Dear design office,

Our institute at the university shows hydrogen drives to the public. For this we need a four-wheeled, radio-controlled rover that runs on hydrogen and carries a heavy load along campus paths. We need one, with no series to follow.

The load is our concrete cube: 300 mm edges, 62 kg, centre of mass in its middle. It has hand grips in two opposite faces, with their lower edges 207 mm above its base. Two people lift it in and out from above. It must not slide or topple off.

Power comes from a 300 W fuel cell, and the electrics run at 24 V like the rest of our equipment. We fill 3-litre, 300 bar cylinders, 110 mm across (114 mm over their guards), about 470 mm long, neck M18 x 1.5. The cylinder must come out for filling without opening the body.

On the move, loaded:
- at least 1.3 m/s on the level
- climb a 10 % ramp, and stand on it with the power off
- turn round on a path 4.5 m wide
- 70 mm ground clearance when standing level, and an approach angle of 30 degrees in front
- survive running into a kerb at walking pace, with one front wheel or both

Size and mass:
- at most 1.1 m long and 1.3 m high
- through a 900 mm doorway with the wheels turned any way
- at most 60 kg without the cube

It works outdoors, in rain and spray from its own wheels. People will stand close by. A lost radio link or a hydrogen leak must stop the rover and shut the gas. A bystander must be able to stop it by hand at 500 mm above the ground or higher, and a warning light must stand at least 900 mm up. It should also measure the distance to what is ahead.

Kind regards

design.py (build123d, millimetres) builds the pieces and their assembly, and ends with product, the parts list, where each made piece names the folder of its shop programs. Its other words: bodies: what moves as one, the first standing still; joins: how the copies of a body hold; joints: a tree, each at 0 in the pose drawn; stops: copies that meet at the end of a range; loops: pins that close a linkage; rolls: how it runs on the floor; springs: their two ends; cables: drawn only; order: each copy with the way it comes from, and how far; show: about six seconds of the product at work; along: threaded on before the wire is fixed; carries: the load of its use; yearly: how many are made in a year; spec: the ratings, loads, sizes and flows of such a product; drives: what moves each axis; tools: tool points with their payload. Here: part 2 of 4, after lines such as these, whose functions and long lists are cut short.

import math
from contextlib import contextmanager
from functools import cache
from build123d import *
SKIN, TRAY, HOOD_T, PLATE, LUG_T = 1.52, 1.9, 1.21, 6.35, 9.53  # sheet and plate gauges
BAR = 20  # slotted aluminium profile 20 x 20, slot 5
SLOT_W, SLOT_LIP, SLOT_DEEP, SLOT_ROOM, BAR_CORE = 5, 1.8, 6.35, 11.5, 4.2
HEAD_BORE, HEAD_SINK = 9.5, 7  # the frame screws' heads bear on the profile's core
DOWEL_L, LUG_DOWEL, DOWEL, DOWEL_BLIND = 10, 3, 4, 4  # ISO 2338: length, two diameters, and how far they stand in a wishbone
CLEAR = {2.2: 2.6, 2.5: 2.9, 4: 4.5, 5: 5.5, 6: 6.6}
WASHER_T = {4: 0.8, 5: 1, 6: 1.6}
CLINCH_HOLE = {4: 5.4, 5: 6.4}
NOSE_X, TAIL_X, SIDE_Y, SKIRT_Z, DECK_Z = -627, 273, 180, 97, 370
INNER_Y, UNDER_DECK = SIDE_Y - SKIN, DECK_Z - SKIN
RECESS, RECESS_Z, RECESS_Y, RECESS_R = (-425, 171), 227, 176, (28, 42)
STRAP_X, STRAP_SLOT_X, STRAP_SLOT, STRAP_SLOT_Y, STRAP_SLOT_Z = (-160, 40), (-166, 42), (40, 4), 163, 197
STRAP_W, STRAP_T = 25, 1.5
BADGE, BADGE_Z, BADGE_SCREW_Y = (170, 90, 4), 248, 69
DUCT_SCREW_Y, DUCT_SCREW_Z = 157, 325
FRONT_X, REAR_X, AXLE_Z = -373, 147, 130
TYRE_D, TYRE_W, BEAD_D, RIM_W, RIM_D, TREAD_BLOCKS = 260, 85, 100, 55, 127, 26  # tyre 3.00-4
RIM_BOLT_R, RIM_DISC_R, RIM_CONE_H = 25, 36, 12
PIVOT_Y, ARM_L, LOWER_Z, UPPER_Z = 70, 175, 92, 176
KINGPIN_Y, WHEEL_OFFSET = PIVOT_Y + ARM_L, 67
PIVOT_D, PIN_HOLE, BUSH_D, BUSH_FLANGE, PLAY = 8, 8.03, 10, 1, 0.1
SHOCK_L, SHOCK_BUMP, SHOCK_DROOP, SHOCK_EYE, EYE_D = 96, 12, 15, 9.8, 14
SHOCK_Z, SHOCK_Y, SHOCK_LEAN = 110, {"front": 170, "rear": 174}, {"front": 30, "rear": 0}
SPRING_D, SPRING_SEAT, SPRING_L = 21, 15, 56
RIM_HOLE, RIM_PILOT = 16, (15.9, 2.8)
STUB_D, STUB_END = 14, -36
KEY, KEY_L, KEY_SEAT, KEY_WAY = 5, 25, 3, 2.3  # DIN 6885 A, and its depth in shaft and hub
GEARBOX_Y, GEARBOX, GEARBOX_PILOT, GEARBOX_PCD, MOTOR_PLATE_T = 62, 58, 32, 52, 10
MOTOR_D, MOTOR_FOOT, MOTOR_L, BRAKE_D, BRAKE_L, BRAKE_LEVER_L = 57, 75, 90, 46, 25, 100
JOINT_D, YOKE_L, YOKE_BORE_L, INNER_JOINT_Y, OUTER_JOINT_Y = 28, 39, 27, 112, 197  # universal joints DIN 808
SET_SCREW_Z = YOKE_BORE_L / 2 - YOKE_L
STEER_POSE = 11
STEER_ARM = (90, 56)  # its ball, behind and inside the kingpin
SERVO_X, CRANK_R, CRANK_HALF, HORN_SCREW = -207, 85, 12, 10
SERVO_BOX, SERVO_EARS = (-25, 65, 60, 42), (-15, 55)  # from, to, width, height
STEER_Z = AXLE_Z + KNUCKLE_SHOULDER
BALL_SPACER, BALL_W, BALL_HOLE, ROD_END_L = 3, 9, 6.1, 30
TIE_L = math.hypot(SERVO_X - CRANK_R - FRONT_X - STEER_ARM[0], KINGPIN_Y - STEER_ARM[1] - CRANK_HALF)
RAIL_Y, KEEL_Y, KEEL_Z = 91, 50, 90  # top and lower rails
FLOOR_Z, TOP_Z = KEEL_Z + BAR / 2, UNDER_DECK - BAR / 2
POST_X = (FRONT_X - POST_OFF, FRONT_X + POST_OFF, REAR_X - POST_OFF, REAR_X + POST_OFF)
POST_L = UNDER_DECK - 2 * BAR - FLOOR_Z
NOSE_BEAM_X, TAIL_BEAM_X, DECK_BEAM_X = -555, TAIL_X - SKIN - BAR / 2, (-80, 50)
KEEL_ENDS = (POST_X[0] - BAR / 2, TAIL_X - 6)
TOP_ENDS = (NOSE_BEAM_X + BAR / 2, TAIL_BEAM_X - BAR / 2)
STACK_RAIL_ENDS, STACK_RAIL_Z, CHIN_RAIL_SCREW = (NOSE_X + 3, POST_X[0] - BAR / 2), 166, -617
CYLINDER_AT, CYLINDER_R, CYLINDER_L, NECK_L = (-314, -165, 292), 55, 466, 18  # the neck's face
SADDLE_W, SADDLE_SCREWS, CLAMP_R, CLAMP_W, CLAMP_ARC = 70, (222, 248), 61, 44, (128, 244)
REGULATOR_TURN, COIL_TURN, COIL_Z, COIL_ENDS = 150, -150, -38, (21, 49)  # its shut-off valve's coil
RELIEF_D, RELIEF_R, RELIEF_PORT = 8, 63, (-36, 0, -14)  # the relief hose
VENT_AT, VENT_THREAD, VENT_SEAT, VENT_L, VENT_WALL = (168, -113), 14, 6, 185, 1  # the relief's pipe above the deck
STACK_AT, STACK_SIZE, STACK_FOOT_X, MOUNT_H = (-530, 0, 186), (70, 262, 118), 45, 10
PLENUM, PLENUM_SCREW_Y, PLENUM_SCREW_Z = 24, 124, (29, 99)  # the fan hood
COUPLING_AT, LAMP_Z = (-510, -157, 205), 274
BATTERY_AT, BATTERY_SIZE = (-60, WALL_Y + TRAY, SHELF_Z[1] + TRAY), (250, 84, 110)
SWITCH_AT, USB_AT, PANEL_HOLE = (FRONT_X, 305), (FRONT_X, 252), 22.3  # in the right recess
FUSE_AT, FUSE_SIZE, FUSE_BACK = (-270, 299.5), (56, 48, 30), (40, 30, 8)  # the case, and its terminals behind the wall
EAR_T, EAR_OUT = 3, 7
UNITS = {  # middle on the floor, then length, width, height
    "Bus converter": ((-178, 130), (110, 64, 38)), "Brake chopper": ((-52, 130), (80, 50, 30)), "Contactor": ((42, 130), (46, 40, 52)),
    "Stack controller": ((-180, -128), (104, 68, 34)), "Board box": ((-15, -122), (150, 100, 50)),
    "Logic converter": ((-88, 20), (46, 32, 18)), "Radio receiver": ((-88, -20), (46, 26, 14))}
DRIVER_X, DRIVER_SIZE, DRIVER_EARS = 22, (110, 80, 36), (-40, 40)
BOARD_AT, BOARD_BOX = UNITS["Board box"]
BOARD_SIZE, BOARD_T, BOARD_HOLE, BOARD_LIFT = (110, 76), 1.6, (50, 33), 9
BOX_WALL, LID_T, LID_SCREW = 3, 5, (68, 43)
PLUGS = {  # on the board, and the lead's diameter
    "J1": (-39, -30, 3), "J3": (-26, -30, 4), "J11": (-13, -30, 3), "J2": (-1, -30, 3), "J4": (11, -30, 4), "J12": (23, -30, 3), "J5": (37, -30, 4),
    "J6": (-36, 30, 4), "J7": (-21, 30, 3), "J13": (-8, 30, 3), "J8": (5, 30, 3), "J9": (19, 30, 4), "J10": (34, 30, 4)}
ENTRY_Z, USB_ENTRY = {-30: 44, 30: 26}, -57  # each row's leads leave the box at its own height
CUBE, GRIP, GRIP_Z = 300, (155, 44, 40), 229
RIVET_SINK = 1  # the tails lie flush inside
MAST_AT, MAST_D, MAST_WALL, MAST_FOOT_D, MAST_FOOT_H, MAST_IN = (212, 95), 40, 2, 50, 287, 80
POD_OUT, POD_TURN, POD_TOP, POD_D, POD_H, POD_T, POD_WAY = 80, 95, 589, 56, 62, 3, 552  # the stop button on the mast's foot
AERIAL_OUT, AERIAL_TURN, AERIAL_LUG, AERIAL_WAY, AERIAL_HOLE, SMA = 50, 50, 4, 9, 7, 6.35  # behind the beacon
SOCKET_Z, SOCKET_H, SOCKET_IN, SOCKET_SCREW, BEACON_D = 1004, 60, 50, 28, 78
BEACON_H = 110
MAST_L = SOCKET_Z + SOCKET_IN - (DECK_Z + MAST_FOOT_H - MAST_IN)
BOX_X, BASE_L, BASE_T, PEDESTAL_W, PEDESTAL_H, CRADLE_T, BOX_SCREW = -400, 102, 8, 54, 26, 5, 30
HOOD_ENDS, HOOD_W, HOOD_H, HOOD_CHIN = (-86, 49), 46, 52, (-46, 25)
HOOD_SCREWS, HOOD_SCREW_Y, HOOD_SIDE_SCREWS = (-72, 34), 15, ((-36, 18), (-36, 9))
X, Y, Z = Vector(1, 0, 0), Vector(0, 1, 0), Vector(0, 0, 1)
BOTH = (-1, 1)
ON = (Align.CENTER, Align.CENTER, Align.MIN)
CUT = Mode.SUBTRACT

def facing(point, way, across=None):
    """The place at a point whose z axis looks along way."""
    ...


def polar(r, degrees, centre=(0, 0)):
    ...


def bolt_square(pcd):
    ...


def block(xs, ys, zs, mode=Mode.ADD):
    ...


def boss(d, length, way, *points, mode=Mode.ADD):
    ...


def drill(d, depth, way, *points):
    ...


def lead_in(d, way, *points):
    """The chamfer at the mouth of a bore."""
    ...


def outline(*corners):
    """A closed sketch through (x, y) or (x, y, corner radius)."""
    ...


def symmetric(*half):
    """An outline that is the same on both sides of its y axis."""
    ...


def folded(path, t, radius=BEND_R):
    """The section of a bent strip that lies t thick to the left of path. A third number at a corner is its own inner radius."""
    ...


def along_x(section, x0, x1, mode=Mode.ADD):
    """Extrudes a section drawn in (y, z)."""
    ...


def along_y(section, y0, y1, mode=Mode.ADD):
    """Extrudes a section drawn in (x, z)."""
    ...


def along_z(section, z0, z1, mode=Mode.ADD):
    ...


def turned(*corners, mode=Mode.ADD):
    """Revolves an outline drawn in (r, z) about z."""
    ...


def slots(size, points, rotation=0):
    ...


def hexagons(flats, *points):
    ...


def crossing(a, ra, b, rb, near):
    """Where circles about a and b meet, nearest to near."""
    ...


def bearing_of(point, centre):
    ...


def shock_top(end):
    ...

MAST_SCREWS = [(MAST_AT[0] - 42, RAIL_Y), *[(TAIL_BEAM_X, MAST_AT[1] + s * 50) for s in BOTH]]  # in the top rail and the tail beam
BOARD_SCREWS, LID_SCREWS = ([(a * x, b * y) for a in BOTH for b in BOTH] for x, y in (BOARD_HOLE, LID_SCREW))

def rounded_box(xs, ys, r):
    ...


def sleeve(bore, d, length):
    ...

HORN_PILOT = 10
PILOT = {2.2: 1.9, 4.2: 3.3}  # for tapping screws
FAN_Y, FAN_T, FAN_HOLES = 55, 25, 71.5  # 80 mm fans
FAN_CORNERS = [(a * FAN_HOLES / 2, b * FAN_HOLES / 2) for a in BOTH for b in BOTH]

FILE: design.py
FAN_X, FAN_Z = STACK_SIZE[0] / 2 + PLENUM, STACK_SIZE[2] / 2
FAN_SCREWS = [Vector(FAN_X, s * FAN_Y + y, FAN_Z + z) for s in BOTH for y, z in FAN_CORNERS]
PLENUM_SCREWS = [Vector(STACK_SIZE[0] / 2, s * PLENUM_SCREW_Y, z) for s in BOTH for z in PLENUM_SCREW_Z]


@cache
def make_fan_hood():
    """Covers the stack's whole outlet face, so that the fans draw air through every cell"""
    face, half, low, high, wall = STACK_SIZE[0] / 2, STACK_SIZE[1] / 2 - 13, 6, STACK_SIZE[2] - 4, 2
    with BuildPart() as hood:
        along_x(symmetric((half, low, 4), (half, high, 4)), face, FAN_X)
        for z in PLENUM_SCREW_Z:
            along_x(slots((2 * PLENUM_SCREW_Y + 14, 14), [(0, z)]), face, face + EAR_T)
        along_x(symmetric((half - wall, low + wall, 2), (half - wall, high - wall, 2)), face, FAN_X - EAR_T, CUT)
        boss(10, 15, -X, *FAN_SCREWS)
        drill(76, EAR_T, -X, *[(FAN_X, s * FAN_Y, FAN_Z) for s in BOTH])
        drill(PILOT[4.2], 15, -X, *FAN_SCREWS)
        drill(CLEAR[4], EAR_T, X, *PLENUM_SCREWS)
    return hood.part


@cache
def make_clamp_shell():
    """Spreads the strap's pull over the cylinder; two ribs keep the strap on it."""
    rib, edge = CLAMP_R + 2, STRAP_W / 2 + 5
    with BuildPart() as shell:
        section = outline((CYLINDER_R, -CLAMP_W / 2), (rib, -CLAMP_W / 2), (rib, -edge - 2), (CLAMP_R, -edge), (CLAMP_R, edge), (rib, edge + 2), (rib, CLAMP_W / 2), (CYLINDER_R, CLAMP_W / 2))
        revolve(Plane.XZ * section, Axis.Z, CLAMP_ARC[1] - CLAMP_ARC[0])
    return shell.part


@cache
def make_air_duct():
    """From the grille to the stack's face"""
    back, wall = STACK_AT[0] - STACK_SIZE[0] / 2 - 1, 2
    mouth, throat = (148, STACK_AT[2] + 10, 328), (120, STACK_AT[2] + 10, STACK_AT[2] + STACK_SIZE[2] - 4)
    with BuildPart() as duct:
        for grow, mode in ((wall, Mode.ADD), (0, CUT)):
            loft([Plane.YZ.offset(x) * symmetric((y + grow, z0 - grow), (y + grow, z1 + grow)) for x, (y, z0, z1) in ((NOSE_X + SKIN, mouth), (back, throat))], ruled=True, mode=mode)
        for s in BOTH:
            along_x(outline((s * (mouth[0] - 3), DUCT_SCREW_Z - 7), (s * (DUCT_SCREW_Y + 7), DUCT_SCREW_Z - 7, 3), (s * (DUCT_SCREW_Y + 7), DUCT_SCREW_Z + 7, 3), (s * (mouth[0] - 3), DUCT_SCREW_Z + 7)), NOSE_X + SKIN, NOSE_X + SKIN + 13)
            drill(PILOT[4.2], 13, X, (NOSE_X + SKIN, s * DUCT_SCREW_Y, DUCT_SCREW_Z))
    return duct.part


@cache
def make_grille_badge():
    length, height, thick = BADGE
    with BuildPart() as badge:
        with BuildSketch():
            Ellipse(length / 2, height / 2)
            Ellipse(length / 2 - 7, height / 2 - 7, mode=CUT)
            Rectangle(length - 8, 9)
            with GridLocations(50, 0, 2, 1):
                Rectangle(7, height - 12)
        extrude(amount=thick)
        boss(9, thick + 2, Z, *[(s * BADGE_SCREW_Y, 0, 0) for s in BOTH])
        drill(PILOT[2.2], thick + 2, Z, *[(s * BADGE_SCREW_Y, 0, 0) for s in BOTH])
    return badge.part


BASE_SEAT = 4


@cache
def make_deck_base():
    half, shoulder = BASE_L / 2, PEDESTAL_W / 2 + CRADLE_T + 2
    with BuildPart() as base:
        extrude(symmetric((0, -RAIL_Y - 22, 12), (half, -shoulder, 8), (half, shoulder, 8), (0, RAIL_Y + 22, 12)), BASE_T)
        block((-half, half), (-PEDESTAL_W / 2, PEDESTAL_W / 2), (0, PEDESTAL_H))
        drill(CLEAR[4], BASE_T, Z, *[(0, s * RAIL_Y, 0) for s in BOTH])
        drill(9, BASE_T, Z, *[(0, s * RAIL_Y, BASE_SEAT) for s in BOTH])
        drill(CLEAR[4], PEDESTAL_H, Z, *[(s * BOX_SCREW, 0, 0) for s in BOTH])
        drill(8, PEDESTAL_H - 9, Z, *[(s * BOX_SCREW, 0, 0) for s in BOTH])
    return base.part


@cache
def make_box_cradle():
    inner, low, top = PEDESTAL_W / 2 + 0.3, BASE_T + 0.3 - PEDESTAL_H, CRADLE_T + 3
    with BuildPart() as cradle:
        along_x(symmetric((inner, 0), (inner, low), (inner + CRADLE_T, low), (inner + CRADLE_T, top, 2), (HOOD_W / 2 + 3, top), (HOOD_W / 2 + 3, CRADLE_T)), -BASE_L / 2, BASE_L / 2)
        drill(CLEAR[4], CRADLE_T, Z, *[(s * BOX_SCREW, 0, 0) for s in BOTH])
    return cradle.part


@cache
def make_box_hood():
    half = HOOD_W / 2
    with BuildPart() as hood:
        along_x(folded([(half, 0.5), (half, HOOD_H), (-half, HOOD_H), (-half, 0.5)], HOOD_T), *HOOD_ENDS)
        along_y(outline((HOOD_ENDS[0], 0), (HOOD_CHIN[0], 0), (HOOD_CHIN[0] - 6, HOOD_CHIN[1], 16), (HOOD_ENDS[0], HOOD_CHIN[1] + 4)), -half, half, CUT)
        along_y(slots((16, 6), [(30, 8)]), -half, half, CUT)
        drill(CLEAR[2.5], HOOD_T, -Z, *[(x, s * HOOD_SCREW_Y, HOOD_H) for x in HOOD_SCREWS for s in BOTH])
        drill(CLEAR[2.5], HOOD_W, Y, *[(x, -half, z) for x, z in HOOD_SIDE_SCREWS])
    return hood.part


MAST_FLANGE_T, MAST_SCREW_DOWN, MAST_FIT = 17.5, 30, MAST_D + 0.4


@cache
def make_mast_foot():
    """Its flange, its lower half and the stop button's pod"""
    r, seat, pod, top = MAST_FOOT_D / 2, MAST_FOOT_H - MAST_IN, polar(POD_OUT, POD_TURN), POD_TOP - DECK_Z
    with BuildPart() as foot:
        back, bore = TAIL_BEAM_X - MAST_AT[0] + 10, MAST_D / 2 - MAST_WALL
        extrude(Rot(0, 0, -90) * symmetric((20, -52, 10), (60, 30, 20), (60, back, 10)), MAST_FLANGE_T)
        turned((0, 0), (r + 9, 0), (r + 9, MAST_FLANGE_T), (r, MAST_FLANGE_T + 40, 60), (r, MAST_FOOT_H, 1.5), (0, MAST_FOOT_H))
        along_z(slots((POD_OUT + 24, 24), [polar(POD_OUT / 2, POD_TURN)], POD_TURN), top - POD_H + 10, top)
        boss(POD_D, POD_H, -Z, (*pod, top))
        drill(POD_D - 2 * POD_T, POD_H, -Z, (*pod, top - POD_T))
        drill(PANEL_HOLE, POD_T, -Z, (*pod, top))
        drill(8, POD_OUT, Vector(pod), (0, 0, POD_WAY - DECK_Z))
        turned((0, 0), (r + 5, 0), (r + 5, 4), (bore, 50), (bore, seat), (MAST_FIT / 2, seat), (MAST_FIT / 2, MAST_FOOT_H - 1), (MAST_FIT / 2 + 1, MAST_FOOT_H), (0, MAST_FOOT_H), mode=CUT)
        drill(CLEAR[5], MAST_FLANGE_T, Z, *[(x - MAST_AT[0], y - MAST_AT[1], 0) for x, y in MAST_SCREWS])
        drill(CLEAR[4], r, X, (0, 0, MAST_FOOT_H - MAST_SCREW_DOWN))
        drill(9, 2, X, (r - 1, 0, MAST_FOOT_H - MAST_SCREW_DOWN))
    return foot.part


AERIAL = Vector(polar(1, AERIAL_TURN))


@cache
def make_mast_tube():
    with BuildPart() as tube:
        Cylinder(MAST_D / 2, MAST_L, align=ON)
        Hole(MAST_D / 2 - MAST_WALL)
        drill(PILOT[4.2], MAST_D, X, (0, 0, MAST_IN - MAST_SCREW_DOWN))
        drill(CLEAR[4], MAST_D, Y, (0, 0, MAST_L - SOCKET_IN + SOCKET_SCREW))
        drill(AERIAL_HOLE, MAST_D, AERIAL, (0, 0, MAST_L - SOCKET_IN + AERIAL_WAY))
    return tube.part


@cache
def make_beacon_socket():
    r = MAST_FOOT_D / 2 - 0.5
    with BuildPart() as socket:
        turned((MAST_FIT / 2 + 1, 0), (r - 2.3, 0), (r, 5), (r, 24, 12), (BEACON_D / 2, SOCKET_H - 4, 3), (BEACON_D / 2, SOCKET_H), (MAST_D / 2 - MAST_WALL, SOCKET_H),
               (MAST_D / 2 - MAST_WALL, SOCKET_IN), (MAST_FIT / 2, SOCKET_IN), (MAST_FIT / 2, 1))
        drill(CLEAR[4], r, Y, (0, 0, SOCKET_SCREW))
        drill(9, 10, Y, (0, r - 1, SOCKET_SCREW))
        along_z(slots((36, 18), [polar(AERIAL_OUT - 9, AERIAL_TURN)], AERIAL_TURN), SOCKET_H - AERIAL_LUG, SOCKET_H)  # the aerial's lug
        drill(SMA + 0.35, AERIAL_LUG, -Z, AERIAL * AERIAL_OUT + Z * SOCKET_H)
        drill(4, r + 1, AERIAL, (0, 0, AERIAL_WAY))
    return socket.part


@cache
def make_vent_pipe():
    return sleeve(RELIEF_D - 2 * VENT_WALL, RELIEF_D, VENT_L)


@cache
def make_control_board():
    with BuildPart() as board:
        with BuildSketch():
            RectangleRounded(*BOARD_SIZE, 2)
            with GridLocations(2 * BOARD_HOLE[0], 2 * BOARD_HOLE[1], 2, 2):
                Circle(1.6, mode=CUT)
        extrude(amount=BOARD_T)
    return board.part


# ================================================================ bought: wheels, dampers, drives
TUBE_AT, TUBE_R, VALVE_HOLE = 88, 33, 9
RIM_PATH = [(RIM_HOLE / 2, 0), (RIM_DISC_R, 0, 4), (BEAD_D / 2, RIM_CONE_H, 4), (BEAD_D / 2, RIM_W / 2, 3), (RIM_D / 2 - 3, RIM_W / 2, 2.5), (RIM_D / 2, RIM_W / 2 + 5)]
VALVE_AT = Vector((RIM_DISC_R + BEAD_D / 2) / 2, 0, RIM_CONE_H / 2)
VALVE_WAY = Vector(-RIM_CONE_H, 0, BEAD_D / 2 - RIM_DISC_R).normalized()


@cache
def make_rim_half():
    """Half of a two-part 4 inch rim for a 3.00-4 tyre."""
    with BuildPart() as rim:
        revolve(Plane.XZ * folded(RIM_PATH, SKIN), Axis.Z)
        drill(CLEAR[6], SKIN, Z, *[(*p, 0) for p in bolt_square(2 * RIM_BOLT_R)])
        drill(VALVE_HOLE, 6, VALVE_WAY, VALVE_AT - VALVE_WAY * 2)
    return rim.part


@cache
def make_tyre():
    """Five staggered rows of tread blocks on a round crown."""
    crown, groove = 52, 4.5
    centre = TYRE_D / 2 - crown
    shoulder = polar(crown - groove, 58, (centre, 0))
    cross = [(0.8, -4), (0.8, -11.5), (5.5, -11.5), (5.5, -6.5), (10.5, -6.5), (10.5, 6.5), (5.5, 6.5), (5.5, 11.5), (0.8, 11.5), (0.8, 4)]
    shield = [(7, -10), (7, 10), (-2, 10), (-7, 5), (-7, -5), (-2, -10)]
    blocks = []
    for row, lean in enumerate((-46, -22, 0, 22, 46)):
        r, z = polar(crown - groove - 3, lean, (centre, 0))
        shape = symmetric(*cross) if abs(lean) < 30 else outline(*[(x * lean / abs(lean), y) for x, y in shield])
        with BuildPart() as tread:
            extrude(Plane((r, 0, z), x_dir=Vector(polar(1, lean + 90)).rotate(Axis.X, 90), z_dir=Vector(polar(1, lean)).rotate(Axis.X, 90)) * shape, groove + 2.35)
        blocks += [Rot(0, 0, (k + row % 2 / 2) * 360 / TREAD_BLOCKS) * tread.part for k in range(TREAD_BLOCKS)]
    bead, lip = BEAD_D / 2, RIM_W / 2
    with BuildPart() as tyre:
        with BuildSketch(Plane.XZ):
            with BuildLine():
                for s in BOTH:
                    Polyline((bead + 12, s * 14), (bead, s * 14), (bead, s * (lip - 3)), (bead + 3, s * lip), (RIM_D / 2 - 1, s * lip))
                    ThreePointArc((RIM_D / 2 - 1, s * lip), (TUBE_AT + 2, s * (TYRE_W / 2 - 1)), (shoulder[0], s * shoulder[1]))
                ThreePointArc(shoulder, (TYRE_D / 2 - groove, 0), (shoulder[0], -shoulder[1]))
                Line((bead + 12, -14), (bead + 12, 14))
            make_face()
            with Locations((TUBE_AT, 0)):
                Circle(TUBE_R, mode=CUT)
        revolve(axis=Axis.Z)
        add(blocks)
    return tyre.part


@cache
def make_inner_tube():
    with BuildPart() as tube:
        Torus(TUBE_AT, TUBE_R - 0.2)
        boss(6, 44, VALVE_WAY, VALVE_AT - VALVE_WAY * 22)
        boss(8.5, 11, VALVE_WAY, VALVE_AT + VALVE_WAY * 14)  # valve cap
        Torus(TUBE_AT, TUBE_R - 1.7, mode=CUT)
    return tube.part


BARREL_L, GLAND = 58, 4


def damper_eye():
    boss(EYE_D, SHOCK_EYE, X, (-SHOCK_EYE / 2, 0, 0))
    drill(PIVOT_D + 0.05, SHOCK_EYE, X, (-SHOCK_EYE / 2, 0, 0))


@cache
def make_damper_body():
    """Hangs from its eye."""
    collar = SPRING_SEAT + SPRING_L - SHOCK_L
    with BuildPart() as body:
        turned((0, -4), (3.5, -4), (3.5, -8), (8, -8, 2), (8, -17), (7, -17), (7, collar + 4), (SPRING_D / 2, collar + 4), (SPRING_D / 2, collar), (7, collar), (7, -BARREL_L),
               (2.03, -BARREL_L), (2.03, GLAND - BARREL_L), (5, GLAND - BARREL_L), (5, -13), (0, -13))
        damper_eye()
    return body.part


@cache
def make_damper_rod():
    """Stands on its eye: spring seat, buffer, rod and piston."""
    buffer, piston = SHOCK_L - BARREL_L - SHOCK_BUMP, SHOCK_L - BARREL_L + GLAND + SHOCK_DROOP
    with BuildPart() as rod:
        turned((0, 4), (3.5, 4), (3.5, SPRING_SEAT - 3), (SPRING_D / 2, SPRING_SEAT - 2), (SPRING_D / 2, SPRING_SEAT), (5.5, SPRING_SEAT), (5.5, buffer), (2, buffer),
               (2, piston), (4.97, piston), (4.97, piston + 4), (0, piston + 4))
        damper_eye()
    return rod.part


@cache
def make_damper_spring(wire, coils):
    with BuildPart() as spring:
        with BuildLine():
            coil = Helix((SPRING_L - wire) / coils, SPRING_L - wire, (SPRING_D - wire) / 2, center=(0, 0, wire / 2))
        with BuildSketch(Plane(coil @ 0, z_dir=coil % 0)):
            Circle(wire / 2)
        sweep(is_frenet=True)
    return spring.part


def yoke(way, hub):
    """A universal joint's fork about its centre, with its ears along way and its hub ending at z = hub."""
    back = math.copysign(1, hub)
    block((-JOINT_D, JOINT_D), (-JOINT_D, JOINT_D), (11 * back, hub))
    with BuildSketch(Plane(way * -JOINT_D, x_dir=Z, z_dir=way)) as ear:
        with Locations((6 * back, 0)):
            SlotOverall(23, 11)
    extrude(ear.sketch, 2 * JOINT_D, dir=way)
    Cylinder(JOINT_D / 2, 4 * JOINT_D, rotation=(0, 0, 45), mode=Mode.INTERSECT)
    with Locations(facing((0, 0, 0), Z, way)):
        Box(16.2, JOINT_D, 22, mode=CUT)
    drill(6, JOINT_D, way, way * -JOINT_D / 2)


@cache
def make_shaft_yoke():
    with BuildPart() as hub:
        yoke(X, -YOKE_L)
        drill(STUB_D, YOKE_BORE_L + 0.5, Z, (0, 0, -YOKE_L))
        block((-KEY / 2, KEY / 2), (0, STUB_D / 2 + KEY_WAY), (-YOKE_L, YOKE_BORE_L - YOKE_L), CUT)
        lead_in(STUB_D, Z, (0, 0, -YOKE_L))
        drill(5, JOINT_D / 2, Y, (0, 0, SET_SCREW_Z))
    return hub.part


@cache
def make_shaft_cross():
    with BuildPart() as cross:
        Box(16, 16, 10)
        boss(5.95, 26, X, X * -13)
        boss(5.95, 26, Y, Y * -13)
    return cross.part


@cache
def make_shaft_sleeve():
    with BuildPart() as tube:
        yoke(Y, 18)
        boss(24, 42, Z, (0, 0, 18))
        block((-7.03, 7.03), (-7.03, 7.03), (22, 60), CUT)
    return tube.part


@cache
def make_shaft_slider():
    with BuildPart() as slider:
        yoke(Y, 18)
        block((-7, 7), (-7, 7), (18, 56))
    return slider.part


MOTOR_AXIS = -GEARBOX / 2 - 1


@cache
def make_gearbox():
    """Right-angle planetary gearbox: y is up, z the output."""
    with BuildPart() as case:
        along_z(symmetric((GEARBOX / 2, -GEARBOX / 2, 4), (GEARBOX / 2, GEARBOX / 2, 4)), 2 * MOTOR_AXIS, 0)
        boss(GEARBOX_PILOT - 0.04, 4, Z, (0, 0, 0))
        boss(MOTOR_D, MOTOR_FOOT - GEARBOX / 2, Y, (0, GEARBOX / 2, MOTOR_AXIS))
        drill(STUB_D + 0.04, 44, -Z, (0, 0, 4))
        drill(5, 12, -Z, *[(*p, 0) for p in bolt_square(GEARBOX_PCD)])
    return case.part


@cache
def make_gearbox_output():
    """With its key."""
    tip = INNER_JOINT_Y - YOKE_L + YOKE_BORE_L - GEARBOX_Y
    with BuildPart() as shaft:
        boss(STUB_D - 0.02, 40 + tip, Z, (0, 0, -40))
        along_y(slots((KEY_L, KEY - 0.02), [(0, tip - 1 - KEY_L / 2)], 90), 0, STUB_D / 2 - KEY_SEAT + KEY)
    return shaft.part


@cache
def make_drive_motor():
    r = MOTOR_D / 2
    with BuildPart() as motor:
        turned((0, 0), (r, 0), (r, 12), (r - 1, 12), (r - 1, MOTOR_L - 18), (r, MOTOR_L - 18), (r, MOTOR_L), (0, MOTOR_L))
        block((-r - 10, 2 - r), (-12, 12), (MOTOR_L - 17, MOTOR_L - 3))  # socket of the phases and Hall sensors
    return motor.part


@cache
def make_motor_brake():
    with BuildPart() as brake:
        turned((0, 0), (BRAKE_D / 2 - 2, 0), (BRAKE_D / 2 - 2, 6), (BRAKE_D / 2, 6), (BRAKE_D / 2, BRAKE_L, 3), (0, BRAKE_L))
    return brake.part


@cache
def make_brake_lever():
    """The brake's hand release: a stirrup and a rod that latch over centre. Its swing is left out"""
    r = BRAKE_D / 2
    with BuildPart() as lever:
        boss(2 * r + 6, 8, Z, (0, 0, BRAKE_L - 12))
        drill(2 * r, 8, Z, (0, 0, BRAKE_L - 12))
        block((-r - 3, -4), (-r - 3, r + 3), (0, BRAKE_L), CUT)
        boss(6, BRAKE_LEVER_L - r - 1, X, (r + 1, 0, BRAKE_L - 8))
        boss(14, 22, -X, (BRAKE_LEVER_L + 8, 0, BRAKE_L - 8))
    return lever.part


@cache
def make_servo_case():
    x0, x1, width, height = SERVO_BOX
    with BuildPart() as case:
        along_z(outline((x0, -width / 2, 5), (x1, -width / 2, 5), (x1, width / 2, 5), (x0, width / 2, 5)), 0, height)
        along_z(slots((2 * KEEL_Y + 16, 16), [(x, 0) for x in SERVO_EARS], 90), 0, EAR_T)
        block((x1 - 22, x1 - 4), (-18, 18), (height, height + 8))  # socket
        drill(12.04, 25, -Z, (0, 0, height))
        drill(CLEAR[4], EAR_T, Z, *[(x, s * KEEL_Y, 0) for x in SERVO_EARS for s in BOTH])
    return case.part


HORN_T = 5.8


@cache
def make_servo_horn():
    with BuildPart() as horn:
        turned((0, -30), (6, -30), (6, -HORN_T), (15, -HORN_T), (15, 0), (HORN_PILOT / 2 - 0.02, 0), (HORN_PILOT / 2 - 0.02, 4), (0, 4))
        drill(4, HORN_T, -Z, *[(*p, 0) for p in bolt_square(2 * HORN_SCREW)])
    return horn.part


@cache
def make_rod_end():
    """Female rod end M6: the ball's bore lies along y, the shank points down."""
    with BuildPart() as body:
        boss(18, 6.75, Y, Y * -3.375)
        boss(10, ROD_END_L - 7, Z, Z * -ROD_END_L)
        along_z(hexagons(11), -ROD_END_L, 5 - ROD_END_L)
        drill(6, 12, Z, Z * -ROD_END_L)
        for s in BOTH:
            drill(14.3, 2, Y * s, Y * (3 * s))
        Sphere(6.38, mode=CUT)
    return body.part


@cache
def make_rod_end_ball():
    with BuildPart() as ball:
        Sphere(6.35)
        Box(13, BALL_W, 13, mode=Mode.INTERSECT)
        drill(6, BALL_W, Y, Y * -BALL_W / 2)
    return ball.part


# ================================================================ bought: gas and electrics
def vessel(grow):
    """The cylinder's outline from the neck, grown by a cap's thickness."""
    r, end = CYLINDER_R + grow, CYLINDER_L + grow
    with BuildSketch(Plane.XZ) as shape:
        with BuildLine():
            Polyline((r, 74), (r, end - 46))
            TangentArc((r, end - 46), (r - 38, end), tangent=(0, 1))
            Polyline((r - 38, end), (0, end), (0, NECK_L - min(grow, 0)), (22 + 2 * grow, NECK_L - min(grow, 0)))
            TangentArc((r, 74), (22 + 2 * grow, NECK_L - min(grow, 0)), tangent=(0, -1))
        make_face()
    return shape.sketch


@cache
def make_gas_cylinder():
    with BuildPart() as cylinder:
        revolve(vessel(0), Axis.Z)
        revolve(vessel(-5), Axis.Z, mode=CUT)
        drill(12, 10, Z, (0, 0, NECK_L))
    return cylinder.part


@cache
def make_cylinder_cap(z0, z1, seams=()):
    """A rubber guard over part of the cylinder's length, with its mould's seams at those angles."""
    with BuildPart() as cap:
        revolve(vessel(2), Axis.Z)
        for angle in seams:
            extrude(Rot(0, 0, angle) * (vessel(2.4) & Plane.XZ * rounded_box((26, 70), (z0, z1), 0)), 0.4, both=True)
        revolve(vessel(0), Axis.Z, mode=CUT)
        block((-70, 70), (-70, 70), (z0, z1), Mode.INTERSECT)
    return cap.part


@cache
def make_cylinder_neck():
    """Thread M18 x 1.5."""
    with BuildPart() as neck:
        turned((9, 0), (23, 0), (24, 1), (24, 5), (22.5, 5), (22.5, 7), (24, 7), (24, NECK_L, 2), (6, NECK_L), (6, NECK_L - 2), (9, NECK_L - 2))
    return neck.part


OUTLET = (-29, 0, -24)
PORT_D, PORT_PITCH = 9.728, 0.907  # G1/8


@cache
def make_regulator():
    """x is square to the plugged flat; the outlet sits inboard and looks forward."""
    with BuildPart() as body:
        turned((0, 14), (9, 14), (9, 0), (19, 0), (19, -48), (18, -48), (18, -56, 1), (15, -56), (15, -63), (9, -69), (9, -74), (5, -74), (5, -81), (0, -81))
        along_z(Rot(0, 0, 30) * hexagons(42), -27, 0)
        boss(11, 2, X, (21, 0, -12))
        extrude(Plane.YZ.offset(20) * hexagons(5, (0, -12)), 3, dir=X, mode=CUT)
        block((RELIEF_PORT[0], -20), (-8, 8), (OUTLET[2], -4))  # outlet for the 6 mm hose, and the relief valve
        drill(PORT_D, 8, X, RELIEF_PORT)
        boss(12, COIL_ENDS[0], Vector(polar(1, COIL_TURN)), (0, 0, COIL_Z))
    return body.part


@cache
def make_regulator_coil():
    """Holds the shut-off valve in the cylinder's neck open; its lead plugs into its end"""
    with BuildPart() as coil:
        turned((0, COIL_ENDS[0]), (11, COIL_ENDS[0]), (11, COIL_ENDS[1] - 6, 2), (5, COIL_ENDS[1] - 6), (5, COIL_ENDS[1]), (0, COIL_ENDS[1]))
    return coil.part


PORTS = {s: Vector(COUPLING_AT[0] - STACK_AT[0], s * STACK_SIZE[1] / 2, COUPLING_AT[2] - STACK_AT[2]) for s in BOTH}
LAMP_SEAT = PORTS[-1] + (3, 0, LAMP_Z - COUPLING_AT[2])


@cache
def make_fuel_cell_stack():
    depth, width, height = STACK_SIZE
    with BuildPart() as stack:
        block((-depth / 2 + 3, depth / 2), (-width / 2, width / 2), (3, height - 3))
        for s in BOTH:
            block((-depth / 2, depth / 2), (s * (width / 2 - 14), s * width / 2), (0, height))  # end plates
            block((-STACK_FOOT_X - 7, STACK_FOOT_X + 7), (s * RAIL_Y - 8, s * RAIL_Y + 8), (0, EAR_T))
        with Locations((-depth / 2 + 3, 0, height / 2)):
            with GridLocations(0, 7.5, 1, 30):
                Box(4, 5.5, height - 12)  # cell plates, with the air channels between them
        block((-10, 10), (40, 100), (height - 3, height + 8))  # terminals
        drill(CLEAR[4], EAR_T, Z, *[(a * STACK_FOOT_X, b * RAIL_Y, 0) for a in BOTH for b in BOTH])
        drill(4, 8, -X, *PLENUM_SCREWS)
        for s, port in PORTS.items():
            drill(PORT_D, 9, Y * -s, port)
        drill(6, 9, Y, LAMP_SEAT)
    return stack.part


@cache
def make_stack_fan():
    with BuildPart() as fan:
        extrude(symmetric((40, -40, 5), (40, 40, 5)), FAN_T)
        turned((17, 0), (38, 0), (38, FAN_T), (17, FAN_T), mode=CUT)
        drill(CLEAR[4], FAN_T, Z, *[(*p, 0) for p in FAN_CORNERS])
        with Locations((0, 0, FAN_T / 2)), PolarLocations(27.5, 7):
            Box(23, 20, 1.5, rotation=(40, 0, 0))
    return fan.part


VALVE_L = -COUPLING_AT[1] - STACK_SIZE[1] / 2


@cache
def make_gas_valve():
    """Solenoid valve on the stack's end plate, with a G1/8 port."""
    with BuildPart() as valve:
        block((-12, 12), (-11, 11), (0, VALVE_L))
        boss(22, 34, Y, (0, 11, VALVE_L / 2))
        boss(PORT_D, 7, -Z, (0, 0, 0))
        drill(PORT_D, 9, -Z, (0, 0, VALVE_L))
    return valve.part


@cache
def make_status_lamp():
    with BuildPart() as lamp:
        turned((0, -7), (3, -7), (3, 0), (8, 0), (8, 36, 5), (0, 36))
    return lamp.part


@cache
def make_gas_lamp():
    """Lit while the gas valves are open."""
    with BuildPart() as lamp:
        turned((0, -6), (2.5, -6), (2.5, 0), (8, 0), (8, 10), (7, 10), (7, 30, 6), (0, 30))
    return lamp.part


BARB, LATCH_Z = (22, 0, 32), (13, 21)
BARB_D = 6.5
ELBOW = {4: (18.5, 0, 13), RELIEF_D: (23.5, 0, 15)}  # the mouth for each size of tube


@cache
def make_hose_coupling():
    with BuildPart() as coupling:
        turned((0, -7), (PORT_D / 2, -7), (PORT_D / 2, 0), (8, 0), (8, LATCH_Z[0]), (7, LATCH_Z[0]), (7, 45, 3), (0, 45))
        boss(BARB_D, BARB[0], X, (0, 0, BARB[2]))
    return coupling.part

@cache
def make_coupling_latch():
    with BuildPart() as latch:
        turned((7, LATCH_Z[0]), (10, LATCH_Z[0]), (10, LATCH_Z[1]), (7, LATCH_Z[1]))
        along_y(rounded_box((-6, 6), (LATCH_Z[0] - 6, LATCH_Z[1]), 2), 9, 12)  # thumb plate
    return latch.part


@cache
def make_ear_clamp():
    with BuildPart() as clamp:
        Cylinder(BARB_D / 2 + 1, 6, align=ON)
        block((-2.5, 2.5), (0, BARB_D / 2 + 4), (0, 6))
        Hole(BARB_D / 2)
    return clamp.part


@cache
def make_push_in_elbow(tube, body):
    reach, _, high = ELBOW[tube]
    with BuildPart() as elbow:
        turned((0, -6), (PORT_D / 2, -6), (PORT_D / 2, 5), (body / 2, 5), (body / 2, high + body / 2, 0.4 * body), (0, high + body / 2))
        extrude(hexagons(13), 5)
        boss(body - 0.5, reach - 2.4, X, (0, 0, high))
        boss(tube + 4, reach, X, (0, 0, high))
    return elbow.part


UNION_ENDS = (-26, 20)


@cache
def make_vent_union():
    """Through the deck: the hose is pushed in below, and a ferrule grips the pipe above"""
    r, (low, high) = VENT_THREAD / 2, UNION_ENDS
    with BuildPart() as union:
        turned((0, low), (r - 0.5, low), (r - 0.5, -14), (r, -14), (r, 0), (6, 0), (6, high), (0, high))
        extrude(hexagons(17), 5)
        along_z(hexagons(14), 8, high)
        drill(RELIEF_D - 2 * VENT_WALL, high - low, Z, (0, 0, low))
        drill(RELIEF_D, high, Z, (0, 0, VENT_SEAT))
    return union.part


VENT_CAP_IN, VENT_CAP_HOLE = 8, 6


@cache
def make_vent_cap():
    """Keeps rain and insects out of the pipe"""
    with BuildPart() as cap:
        turned((RELIEF_D / 2, -VENT_CAP_IN), (6, -VENT_CAP_IN), (6, 10), (8, 10), (8, 12), (0, 14), (0, 10), (3, 10), (3, 0), (RELIEF_D / 2, 0))
        for way in (X, Y):
            drill(4.5, 12, way, way * -6 + Z * VENT_CAP_HOLE)
    return cap.part


@cache
def make_stack_mount():
    with BuildPart() as mount:
        turned((0, -5), (2, -5), (2, 0), (7.5, 0), (7.5, MOUNT_H), (2, MOUNT_H), (2, MOUNT_H - 6), (0, MOUNT_H - 6))
    return mount.part


TERMINAL_H = 8


def cased(length, width, height):
    """A case with a terminal block along each end of its lid, and fins between them if it is long."""
    along_z(centred_box(length, width, 2), 0, height)
    for s in BOTH:
        block((s * (length / 2 - 14), s * (length / 2 - 2)), (3 - width / 2, width / 2 - 3), (height, height + TERMINAL_H))
    if length > 100:
        with Locations((0, 0, height)), GridLocations(0, 8, 1, int(width // 8)):
            Box(length - 40, 2, TERMINAL_H, align=ON)


def ears(length):
    along_z(slots((length + 4 * EAR_OUT, 14), [(0, 0)]), 0, EAR_T)
    drill(CLEAR[4], EAR_T, Z, *[(s * (length / 2 + EAR_OUT), 0, 0) for s in BOTH])


def centred_box(length, width, r):
    return symmetric((length / 2, -width / 2, r), (length / 2, width / 2, r))


@cache
def make_unit(name):
    length, width, height = UNITS[name][1]
    with BuildPart() as unit:
        cased(length, width, height)
        ears(length)
    return unit.part


@cache
def make_fuse_holder():
    length, width, height = FUSE_SIZE
    with BuildPart() as holder:
        along_z(centred_box(length - 2, width - 2, 3), 0, height / 2)
        along_z(centred_box(length, width, 4), height / 2, height)  # the lid pulls off
        along_z(centred_box(*FUSE_BACK[:2], 2), -FUSE_BACK[2], 0)
        ears(length)
    return holder.part


BOX_ENTRIES = [(USB_ENTRY, ENTRY_Z[30], 4), *[(x, ENTRY_Z[y], d) for x, y, d in PLUGS.values()]]


@cache
def make_board_box():
    """With a sealing entry for each lead"""
    length, width, height = BOARD_BOX
    with BuildPart() as box:
        along_z(centred_box(length, width, 6), 0, height)
        ears(length)
        along_z(centred_box(length - 2 * BOX_WALL, width - 2 * BOX_WALL, 3), BOX_WALL, height, CUT)
        boss(10, height, Z, *[(*p, 0) for p in LID_SCREWS])
        boss(7, BOARD_LIFT, Z, *[(*p, 0) for p in BOARD_SCREWS])
        drill(4, 10, -Z, *[(*p, height) for p in LID_SCREWS])
        drill(3, 6, -Z, *[(*p, BOARD_LIFT) for p in BOARD_SCREWS])
        boss(9, 1.5, Y, *[(x, width / 2, z) for x, z, _ in BOX_ENTRIES])
        for x, z, d in BOX_ENTRIES:
            drill(d, BOX_WALL + 1.5, Y, (x, width / 2 - BOX_WALL, z))
    return box.part


@cache
def make_box_lid():
    with BuildPart() as lid:
        along_z(centred_box(*BOARD_BOX[:2], 6), 0, LID_T)
        drill(CLEAR[4], LID_T, Z, *[(*p, 0) for p in LID_SCREWS])
    return lid.part


@cache
def make_motor_driver():
    with BuildPart() as driver:
        cased(*DRIVER_SIZE)
        along_z(slots((2 * KEEL_Y + 16, 16), [(x, 0) for x in DRIVER_EARS], 90), 0, EAR_T)
        drill(CLEAR[4], EAR_T, Z, *[(x, s * KEEL_Y, 0) for x in DRIVER_EARS for s in BOTH])
    return driver.part


@cache
def make_battery():
    length, width, height = BATTERY_SIZE
    with BuildPart() as battery:
        along_x(rounded_box((0, width), (0, height), 3), -length / 2, length / 2)
        block((-length / 2 - 12, -length / 2), (28, width - 28), (60, 80))  # keyed power socket
    return battery.part


LEAK_SCREW = 21


@cache
def make_leak_sensor():
    with BuildPart() as sensor:
        block((-10, 10), (-28, 28), (0, EAR_T))
        block((-10, 10), (-14, 14), (0, 12))
        boss(16, 20, Z, (0, 0, 0))
        drill(CLEAR[4], EAR_T, Z, *[(0, s * LEAK_SCREW, 0) for s in BOTH])
    return sensor.part


@cache
def make_panel_switch(head):
    """A 22 mm panel operator with its collar; head: the mushroom's or knob's diameter."""
    with BuildPart() as switch:
        turned((0, -14), (11, -14), (11, 0), (14.75, 0), (14.75, 11), (9, 11), (9, 20), (head / 2, 20), (head / 2, 36, 6), (0, 36))
    return switch.part


@cache
def make_switch_block(panel):
    with BuildPart() as contacts:
        block((-15, 15), (-19, 19), (-47, -panel))
        drill(22, 14, -Z, (0, 0, 0))
    return contacts.part


USB_L = 26


@cache
def make_usb_socket():
    """Under a screw cap."""
    with BuildPart() as socket:
        turned((0, -USB_L), (8, -USB_L), (8, -14), (11, -14), (11, 0), (14, 0), (14, 4), (12, 4), (12, 14, 2), (0, 14))
    return socket.part


AERIAL_STUD = 11


@cache
def make_aerial():
    with BuildPart() as aerial:
        turned((0, -AERIAL_STUD), (SMA / 2, -AERIAL_STUD), (SMA / 2, 0), (6.5, 0), (6.5, 22), (5, 26), (3.5, 105, 3), (0, 105))
    return aerial.part


@cache
def make_deck_sensor():
    half, top = HOOD_W / 2 - HOOD_T, HOOD_H - HOOD_T
    front, chin = HOOD_ENDS[0] + 4, HOOD_CHIN[1] + 4
    with BuildPart() as sensor:
        along_x(symmetric((half, 0), (half, top, 3)), front, HOOD_ENDS[1])
        block((front, HOOD_CHIN[0] + 2), (-half, half), (0, chin), CUT)
        turned_knob = (front + 12, -half + 6, chin - 12)
        boss(24, 7, Z, turned_knob)
        boss(10, 12, Z, turned_knob)
        drill(14, 2, X, *[(front, s * 10, chin + 11) for s in BOTH])  # its two windows
        drill(4, 10, Z, *[(s * BOX_SCREW, 0, 0) for s in BOTH])
        drill(2.5, 5, -Z, *[(x, s * HOOD_SCREW_Y, top) for x in HOOD_SCREWS for s in BOTH])
        for s in BOTH:
            drill(2.5, 5, Y * -s, *[(x, s * half, z) for x, z in HOOD_SIDE_SCREWS])
    return sensor.part


BEACON_STEM, BEACON_BASE = 40, 8


@cache
def make_beacon_base():
    stem = MAST_D / 2 - MAST_WALL - 0.2
    with BuildPart() as base:
        turned((0, -BEACON_STEM), (stem, -BEACON_STEM), (stem, 0), (BEACON_D / 2 - 2, 0), (BEACON_D / 2 - 2, BEACON_BASE), (0, BEACON_BASE))
        drill(4, 10, -Y, (0, stem, SOCKET_SCREW - SOCKET_H))
    return base.part


def beacon_glass(r, z0, z1):
    turned((r - 2, z0), (r, z0), (r, z1, 16), (0, z1), (0, z1 - 2), (r - 2, z1 - 2, 14))


@cache
def make_beacon_lens():
    """A flange, upright flutes, and a band of Fresnel rings above them."""
    r, rings = BEACON_D / 2 - 5.5, range(42, 60, 3)
    with BuildPart() as lens:
        beacon_glass(r, BEACON_BASE, BEACON_H - 6)
        turned((r - 1, BEACON_BASE), (r + 3, BEACON_BASE), (r + 3, BEACON_BASE + 2), (r - 1, BEACON_BASE + 2))
        turned((r - 1, rings[0]), *[corner for z in rings for corner in ((r + 0.1, z), (r + 0.8, z + 2))], (r - 1, rings[-1] + 2))
        with Locations((0, 0, BEACON_BASE)), PolarLocations(r, 18):
            Box(1.2, 2, rings[0] - BEACON_BASE - 2, align=ON)
    return lens.part


@cache
def make_beacon_dome():
    with BuildPart() as dome:
        beacon_glass(BEACON_D / 2, 0, BEACON_H)
    return dome.part


@cache
def make_concrete_cube():
    with BuildPart() as cube:
        Box(CUBE, CUBE, CUBE, align=ON)
        chamfer(cube.edges(), 1)
        for s in BOTH:  # hand grips
            mouth, back, low, high = s * CUBE / 2, s * (CUBE / 2 - GRIP[2]), GRIP_Z - GRIP[1] / 2, GRIP_Z + GRIP[1] / 2
            along_y(outline((mouth, low), (back, low, 16), (back, high, 16), (mouth, high)), -GRIP[0] / 2, GRIP[0] / 2, CUT)
    return cube.part


def strap_touch(corner, turn):
    """The angle at which a strap from that corner meets the clamp shell."""
    return bearing_of(corner, CYLINDER_AT[1:]) % 360 + turn * math.degrees(math.acos(CLAMP_R / math.dist(corner, CYLINDER_AT[1:])))


STRAP_EDGES = (-RECESS_Y, DECK_Z), (-SIDE_Y, STRAP_SLOT_Z + STRAP_SLOT[1] / 2)
STRAP_ARC = strap_touch(STRAP_EDGES[0], 1), strap_touch(STRAP_EDGES[1], -1)


def on_strap(angle, run):
    """On a cylinder strap's outer face, run along its tangent at that angle."""
    normal = Vector(0, *polar(1, angle))
    return Plane(Vector(0, *CYLINDER_AT[1:]) + normal * (CLAMP_R + STRAP_T - 0.3) + X.cross(normal) * run, x_dir=X, z_dir=normal)


def webbing(side, buckle, *over):
    """A strap from the side wall's slot over its load into the deck's."""
    slot, low, width = STRAP_SLOT_Y + STRAP_SLOT[1] / 2, STRAP_EDGES[1][1], (-STRAP_W / 2, STRAP_W / 2)
    path = [(side * (INNER_Y - 2), low), (side * SIDE_Y, low), *over, (side * RECESS_Y, DECK_Z), (side * slot, DECK_Z), (side * slot, UNDER_DECK - 2)]
    along_x(folded(path[::-side], STRAP_T, 0), *width)
    block(width, [side * (STRAP_SLOT_Y + s * 6) for s in BOTH], (UNDER_DECK - 3, UNDER_DECK))  # toggles that pass the slots edgewise
    block(width, (side * INNER_Y, side * (INNER_Y - 3)), (STRAP_SLOT_Z - 6, STRAP_SLOT_Z + 6))
    extrude(buckle * symmetric((16, -24, 4), (16, 24, 4)), 7)
    with Locations(buckle.offset(0.3)), GridLocations(0, 15, 1, 3):
        Box(28, 13, 7, align=ON, mode=CUT)


@cache
def make_cylinder_strap(buckle_angle, buckle_run):
    wrap = (STRAP_ARC[1] - STRAP_ARC[0]) / 2
    bulge = polar(CLAMP_R / math.cos(math.radians(wrap)), STRAP_ARC[0] + wrap, CYLINDER_AT[1:])
    with BuildPart() as strap:
        webbing(-1, on_strap(buckle_angle, buckle_run), (*bulge, CLAMP_R))
        extrude(on_strap(STRAP_ARC[0], -34) * symmetric((14, -10, 2), (14, 10, 2)), 1.8)  # keeper for the loose end
    return strap.part


@cache
def make_battery_strap():
    """Presses the battery against the tray's wall"""
    face, low, high = BATTERY_AT[1] + BATTERY_SIZE[1], BATTERY_AT[2], BATTERY_AT[2] + BATTERY_SIZE[2]
    with BuildPart() as strap:
        webbing(1, Plane((0, face + STRAP_T - 0.3, (low + high) / 2), x_dir=X, z_dir=Y), (face, low + 2), (face, high - 2))
    return strap.part


# ================================================================ standard parts
CAP_HEADS = {4: (7, 4, 3), 5: (8.5, 5, 4), 6: (10, 6, 5)}  # diameter, height, key
LOW_HEAD = (10, 4, 4)  # DIN 7984 M6
BUTTON_HEADS = {2.5: (4.7, 1.4, 1.5), 3: (5.7, 1.65, 2), 4: (7.6, 2.2, 2.5), 5: (9.5, 2.75, 3)}
TAPPING_HEADS = {2.2: (4.2, 1.83, 1.2), 4.2: (8, 3.5, 2.4)}
SHOULDER_HEADS = {8: (13, 5.5, 4, 6, 11)}  # then thread and its length
NUTS = {4: (7, 3.2, 5), 6: (10, 5.2, 7), 12: (18, 10.8, 14.4)}  # flats, hexagon, overall


def headed(d, length, head, high, key, domed):
    with BuildPart() as screw:
        top = [(head / 2, 0.15 * high), (0.44 * head, 0.5 * high), (0.22 * head, high)] if domed else [(head / 2, 0.9 * high), (0.45 * head, high)]
        turned((0, -length), (0.38 * d, -length), (d / 2, 0.12 * d - length), (d / 2, 0), (head / 2, 0), *top, (0, high))
        along_z(hexagons(key), 0.42 * high, high, CUT)
    return screw.part


@cache
def make_cap_screw(d, length):
    return headed(d, length, *CAP_HEADS[d], False)


@cache
def make_low_head_screw(length):
    return headed(6, length, *LOW_HEAD, False)


@cache
def make_set_screw():
    with BuildPart() as screw:
        turned((0, -5), (1.9, -5), (2.5, -4.4), (2.5, 0), (0, 0))
        along_z(hexagons(2.5), -2, 0, CUT)
    return screw.part


@cache
def make_button_screw(d, length):
    return headed(d, length, *BUTTON_HEADS[d], True)


@cache
def make_tapping_screw(d, length):
    return headed(d, length, *TAPPING_HEADS[d], True)


@cache
def make_shoulder_screw(d, length):
    head, high, key, thread, reach = SHOULDER_HEADS[d]
    with BuildPart() as screw:
        turned((0, -reach), (thread / 2 - 0.5, -reach), (thread / 2, 0.5 - reach), (thread / 2, 0), (d / 2, 0), (d / 2, length), (head / 2, length),
               (head / 2, length + high - 0.5), (head / 2 - 0.5, length + high), (0, length + high))
        along_z(hexagons(key), length + 0.42 * high, length + high, CUT)
    return screw.part


@cache
def make_lock_nut(d):
    flats, hexagon, high = NUTS[d]
    with BuildPart() as nut:
        extrude(hexagons(flats), hexagon)
        turned((0, hexagon), (0.47 * flats, hexagon), (0.4 * flats, high), (0, high))
        Hole(d / 2)
    return nut.part


@cache
def make_thin_nut(d, flats, high):
    with BuildPart() as nut:
        extrude(hexagons(flats), high)
        Hole(d / 2)
    return nut.part


@cache
def make_slot_nut(d):
    with BuildPart() as nut:
        along_x(symmetric((2.4, 0.8), (2.4, 0), (4, 0), (4, -2.4), (2.7, -3.7)), -4, 7.5)
        with Locations((5.9, 0, -3.5)):
            Sphere(1)  # the sprung ball that keeps it in its place
        Hole(d / 2)
    return nut.part


@cache
def make_clinch_nut(d):
    body = {4: 7.9, 5: 8.7}[d]
    with BuildPart() as nut:
        turned((d / 2, -0.9), (CLINCH_HOLE[d] / 2, -0.9), (CLINCH_HOLE[d] / 2, 0), (body / 2, 0), (body / 2, 2), (d / 2, 2))
    return nut.part


@cache
def make_ring(bore, d, length):
    """Washers and bearing rings."""
    return sleeve(bore, d, length)


@cache
def make_rod(d, z0, z1):
    with BuildPart() as rod:
        turned((0, z0), (0.4 * d, z0), (d / 2, z0 + 0.1 * d), (d / 2, z1 - 0.1 * d), (0.4 * d, z1), (0, z1))
    return rod.part


@cache
def make_open_ring(bore, d, thick, gap):
    """Circlips and E-clips."""
    with BuildPart() as clip:
        turned((bore / 2, 0), (d / 2, 0), (d / 2, thick), (bore / 2, thick))
        block((-gap / 2, gap / 2), (-d, 0), (0, thick), CUT)
    return clip.part


@cache
def make_bush(length):
    """Sold oversize for a 10 H7 seat, and drawn as pressed in."""
    end = BUSH_FLANGE - length
    with BuildPart() as bush:
        turned((4.04, end), (BUSH_D / 2 - 0.4, end), (BUSH_D / 2, end + 0.8), (BUSH_D / 2, 0), (7.5, 0), (7.5, BUSH_FLANGE), (4.04, BUSH_FLANGE))
    return bush.part


@cache
def make_key():
    with BuildPart() as key:
        extrude(slots((KEY_L, KEY), [(0, 0)]), KEY)
        chamfer(key.edges().filter_by(Plane.XY), 0.3)
    return key.part


@cache
def make_grommet(hole, bore, panel):
    r, rim, lip = hole / 2, hole / 2 + min(2, hole / 4), min(2, 0.6 + 0.15 * hole)
    with BuildPart() as grommet:
        turned((bore / 2, lip), (rim, lip, 0.6), (rim, 0), (r, 0), (r, -panel), (rim, -panel), (rim, -panel - lip, 0.6), (bore / 2, -panel - lip))
    return grommet.part


CLIP_T = 1.2


def clip_reach(d):
    """From a P-clip's cable to its screw."""
    return 8 + d / 2


@cache
def make_cable_clip(d):
    r = d / 2 + CLIP_T
    with BuildPart() as clip:
        boss(2 * r, 10, Y, (0, -5, r))
        along_z(outline((0, -5), (clip_reach(d) + 5, -5, 4), (clip_reach(d) + 5, 5, 4), (0, 5)), 0, 2 * CLIP_T)
        drill(d, 10, Y, (0, -5, r))
        drill(4.4, 2 * CLIP_T, Z, (clip_reach(d), 0, 0))
    return clip.part


@cache
def make_rivet():
    """Its tail is set flush in the tray's countersink, so that the load slides past it."""
    grip = 2 * SKIN
    with BuildPart() as rivet:
        turned((0, 1.2), (1, 1.2), (1, 2.2), (3.2, 1.8, 1.5), (3.5, 0), (2, 0), (2, RIVET_SINK - grip), (2 + RIVET_SINK, -grip), (0, -grip))
    return rivet.part


# ================================================================ putting it together
# Screws without a lock nut are set with medium thread locker
places, bodies, joins, joints, loops, stops, springs, drives = {}, {"frame": []}, [], [], [], [], [], []
prepared, order = [], []  # what is built aside, then the steps
open_steps, members = [order], {}
WORLD = Location()


def point(frame, p=(0, 0, 0)):
    return (frame * Pos(p)).position


def way(frame, v):
    return point(frame, v) - frame.position


def listed(v, digits=3):
    return [round(c, digits) for c in v]


def put(piece, at, body="frame"):
    places.setdefault(piece, []).append(at)
    copy = f"{piece}-{len(places[piece])}"
    bodies.setdefault(body, []).append(copy)
    return copy


def step(copies, side=None, travel=0, **more):
    copies = [copies] if isinstance(copies, str) else list(copies)
    open_steps[-1].append({"put": copies, **({"from": listed(side, 5), "travel": travel} if travel else {}), **more})
    return copies


def fit(piece, at, side=None, travel=0, body="frame"):
    return step(put(piece, at, body), side, travel)[0]


@contextmanager
def bench(name):
    """What is built aside and fitted later as "@name"."""
    steps = []
    open_steps.append(steps)
    yield "@" + name
    open_steps.pop()
    prepared.append({"group": name, "steps": steps})


def drive_in(piece, axis, points, frame=WORLD, body="frame", travel=None):
    """Screws, nuts or pins that come from the side to which axis points."""
    size = piece.split("x")[-1]
    travel = travel or (float(size) + 16 if size[0].isdigit() else 20)
    return step([put(piece, frame * facing(p, axis), body) for p in points], way(frame, axis), travel)


def joined(copies, other, how):
    joins.extend([copy, other, how] for copy in copies)


def dowels(d, axis, points, seat, frame=WORLD, body="frame", deep=DOWEL_L / 2):
    """Dowel pins, pressed so deep into the seat's face at those points."""
    joined(drive_in(f"Dowel {d}x{DOWEL_L}", axis, [Vector(p) - axis * deep for p in points], frame, body, 12), seat, "press")


def member(piece, at, length):
    """A profile; its slot nuts are set in their places before it is fitted, and stay there by their sprung balls."""
    copy = put(piece, at)
    members[copy] = {"group": copy + " with nuts", "steps": [{"put": [copy]}, {"put": [], "from": listed(way(at, X)), "travel": length + 10}]}
    return copy


def ready(copy):
    return "@" + members[copy]["group"]


def into_slot(copy, piece, seat, axis, clamped):
    """A screw that clamps that thickness onto a profile's face, and its slot nut."""
    nuts = members[copy]["steps"][1]
    thread = piece.split()[-1].split("x")[0]
    nuts["put"].append(put("Slot nut " + thread, facing(Vector(seat) - axis * (clamped + SLOT_LIP), axis, nuts["from"])))
    return put(piece, facing(seat, axis))


def clinch(sheet, d, axis, points):
    joined(drive_in(f"Clinch nut M{d}", axis, points, travel=8), sheet, "press")


def cable_clip(d, at, axis, toward, copy):
    """A P-clip whose screw stands at that point of a profile's slot."""
    at, clamped = Vector(at), 2 * CLIP_T + WASHER_T[4]
    fit(f"Cable clip {d}", facing(at - toward * clip_reach(d), axis, toward), axis, 12)
    fit("Washer M4", facing(at + axis * 2 * CLIP_T, axis), axis, 12)
    step(into_slot(copy, "Button screw M4x8", at + axis * clamped, axis, clamped), axis, 14)


def joint(name, kind, on, moves, at, axis, **more):
    joints.append({"name": name, "type": kind, "on": on, "moves": moves, "at": listed(at), "axis": listed(axis, 5), **more})


def loop(a, b, at, axis, **more):
    loops.append({"between": [a, b], "at": listed(at), "axis": listed(axis, 5), **more})


def side_name(side):
    return "left" if side < 0 else "right"


def corner(end, side):
    """On the floor under an axle's middle, with y pointing to that side's wheel."""
    return Pos(FRONT_X if end == "front" else REAR_X, 0, 0) * Rot(0, 0, 0 if side > 0 else 180)


def arm_swing(end, stroke):
    """The wishbones' angle at which the dampers have closed by stroke."""
    pivot, foot = (PIVOT_Y, LOWER_Z), (SHOCK_Y[end], SHOCK_Z)
    moved = crossing(pivot, math.dist(pivot, foot), shock_top(end), SHOCK_L - stroke, foot)
    return round(bearing_of(moved, pivot) - bearing_of(foot, pivot), 2)


# ---- the steering linkage, worked out from the left wheel's angle
def arm_ball(side, angle):
    return polar(math.hypot(*STEER_ARM), math.degrees(math.atan2(-side * STEER_ARM[1], STEER_ARM[0])) + angle, (FRONT_X, side * KINGPIN_Y))


def crank_ball(side, angle):
    return polar(math.hypot(CRANK_R, CRANK_HALF), math.degrees(math.atan2(side * CRANK_HALF, -CRANK_R)) + angle, (SERVO_X, 0))


def crank_angle(left_wheel):
    ball = crossing((SERVO_X, 0), math.hypot(CRANK_R, CRANK_HALF), arm_ball(-1, left_wheel), TIE_L, crank_ball(-1, 0))
    return (bearing_of(ball, (SERVO_X, 0)) - bearing_of(crank_ball(-1, 0), (SERVO_X, 0)) + 180) % 360 - 180


def wheel_angle(side, crank):
    kingpin = (FRONT_X, side * KINGPIN_Y)
    return bearing_of(crossing(kingpin, math.hypot(*STEER_ARM), crank_ball(side, crank), TIE_L, arm_ball(side, 0)), kingpin) - bearing_of(arm_ball(side, 0), kingpin)


CRANK_POSE = crank_angle(STEER_POSE)
CRANK_AT = Pos(SERVO_X, 0, STEER_Z) * Rot(0, 0, 90 + CRANK_POSE)


def hub_frame(end, side):
    """On the kingpin at the axle's height: y is up, z points to the wheel."""
    return corner(end, side) * Pos(0, KINGPIN_Y, AXLE_Z) * Rot(0, 0, wheel_angle(side, CRANK_POSE) if end == "front" else 0) * facing((0, 0, 0), Y, -X)


# ---- frame
keels = {s: member("Lower rail", Pos(0, s * KEEL_Y, KEEL_Z), KEEL_ENDS[1] - KEEL_ENDS[0]) for s in BOTH}
rails = {s: member(piece, Pos(0, s * RAIL_Y, TOP_Z), TOP_ENDS[1] - TOP_ENDS[0]) for s, piece in zip(BOTH, ("Top rail", "Right top rail"))}
stack_rails = {s: member("Stack rail", Pos(0, s * RAIL_Y, STACK_RAIL_Z), STACK_RAIL_ENDS[1] - STACK_RAIL_ENDS[0]) for s in BOTH}
beams = {x: member("End beam", Pos(x, 0, TOP_Z) * Rot(0, 0, -90 * s), 2 * INNER_Y) for s, x in zip(BOTH, (NOSE_BEAM_X, TAIL_BEAM_X))}
posts = {(k, s): member("Post" if k else "Nose post", facing((x, s * RAIL_Y, FLOOR_Z + BAR), X * BOTH[k % 2], Z), POST_L) for k, x in enumerate(POST_X) for s in BOTH}
dampers, gearmotors, tower_plates = {}, {}, []
SUNK = BAR / 2 - HEAD_SINK  # from a profile's axis to a frame screw's seat
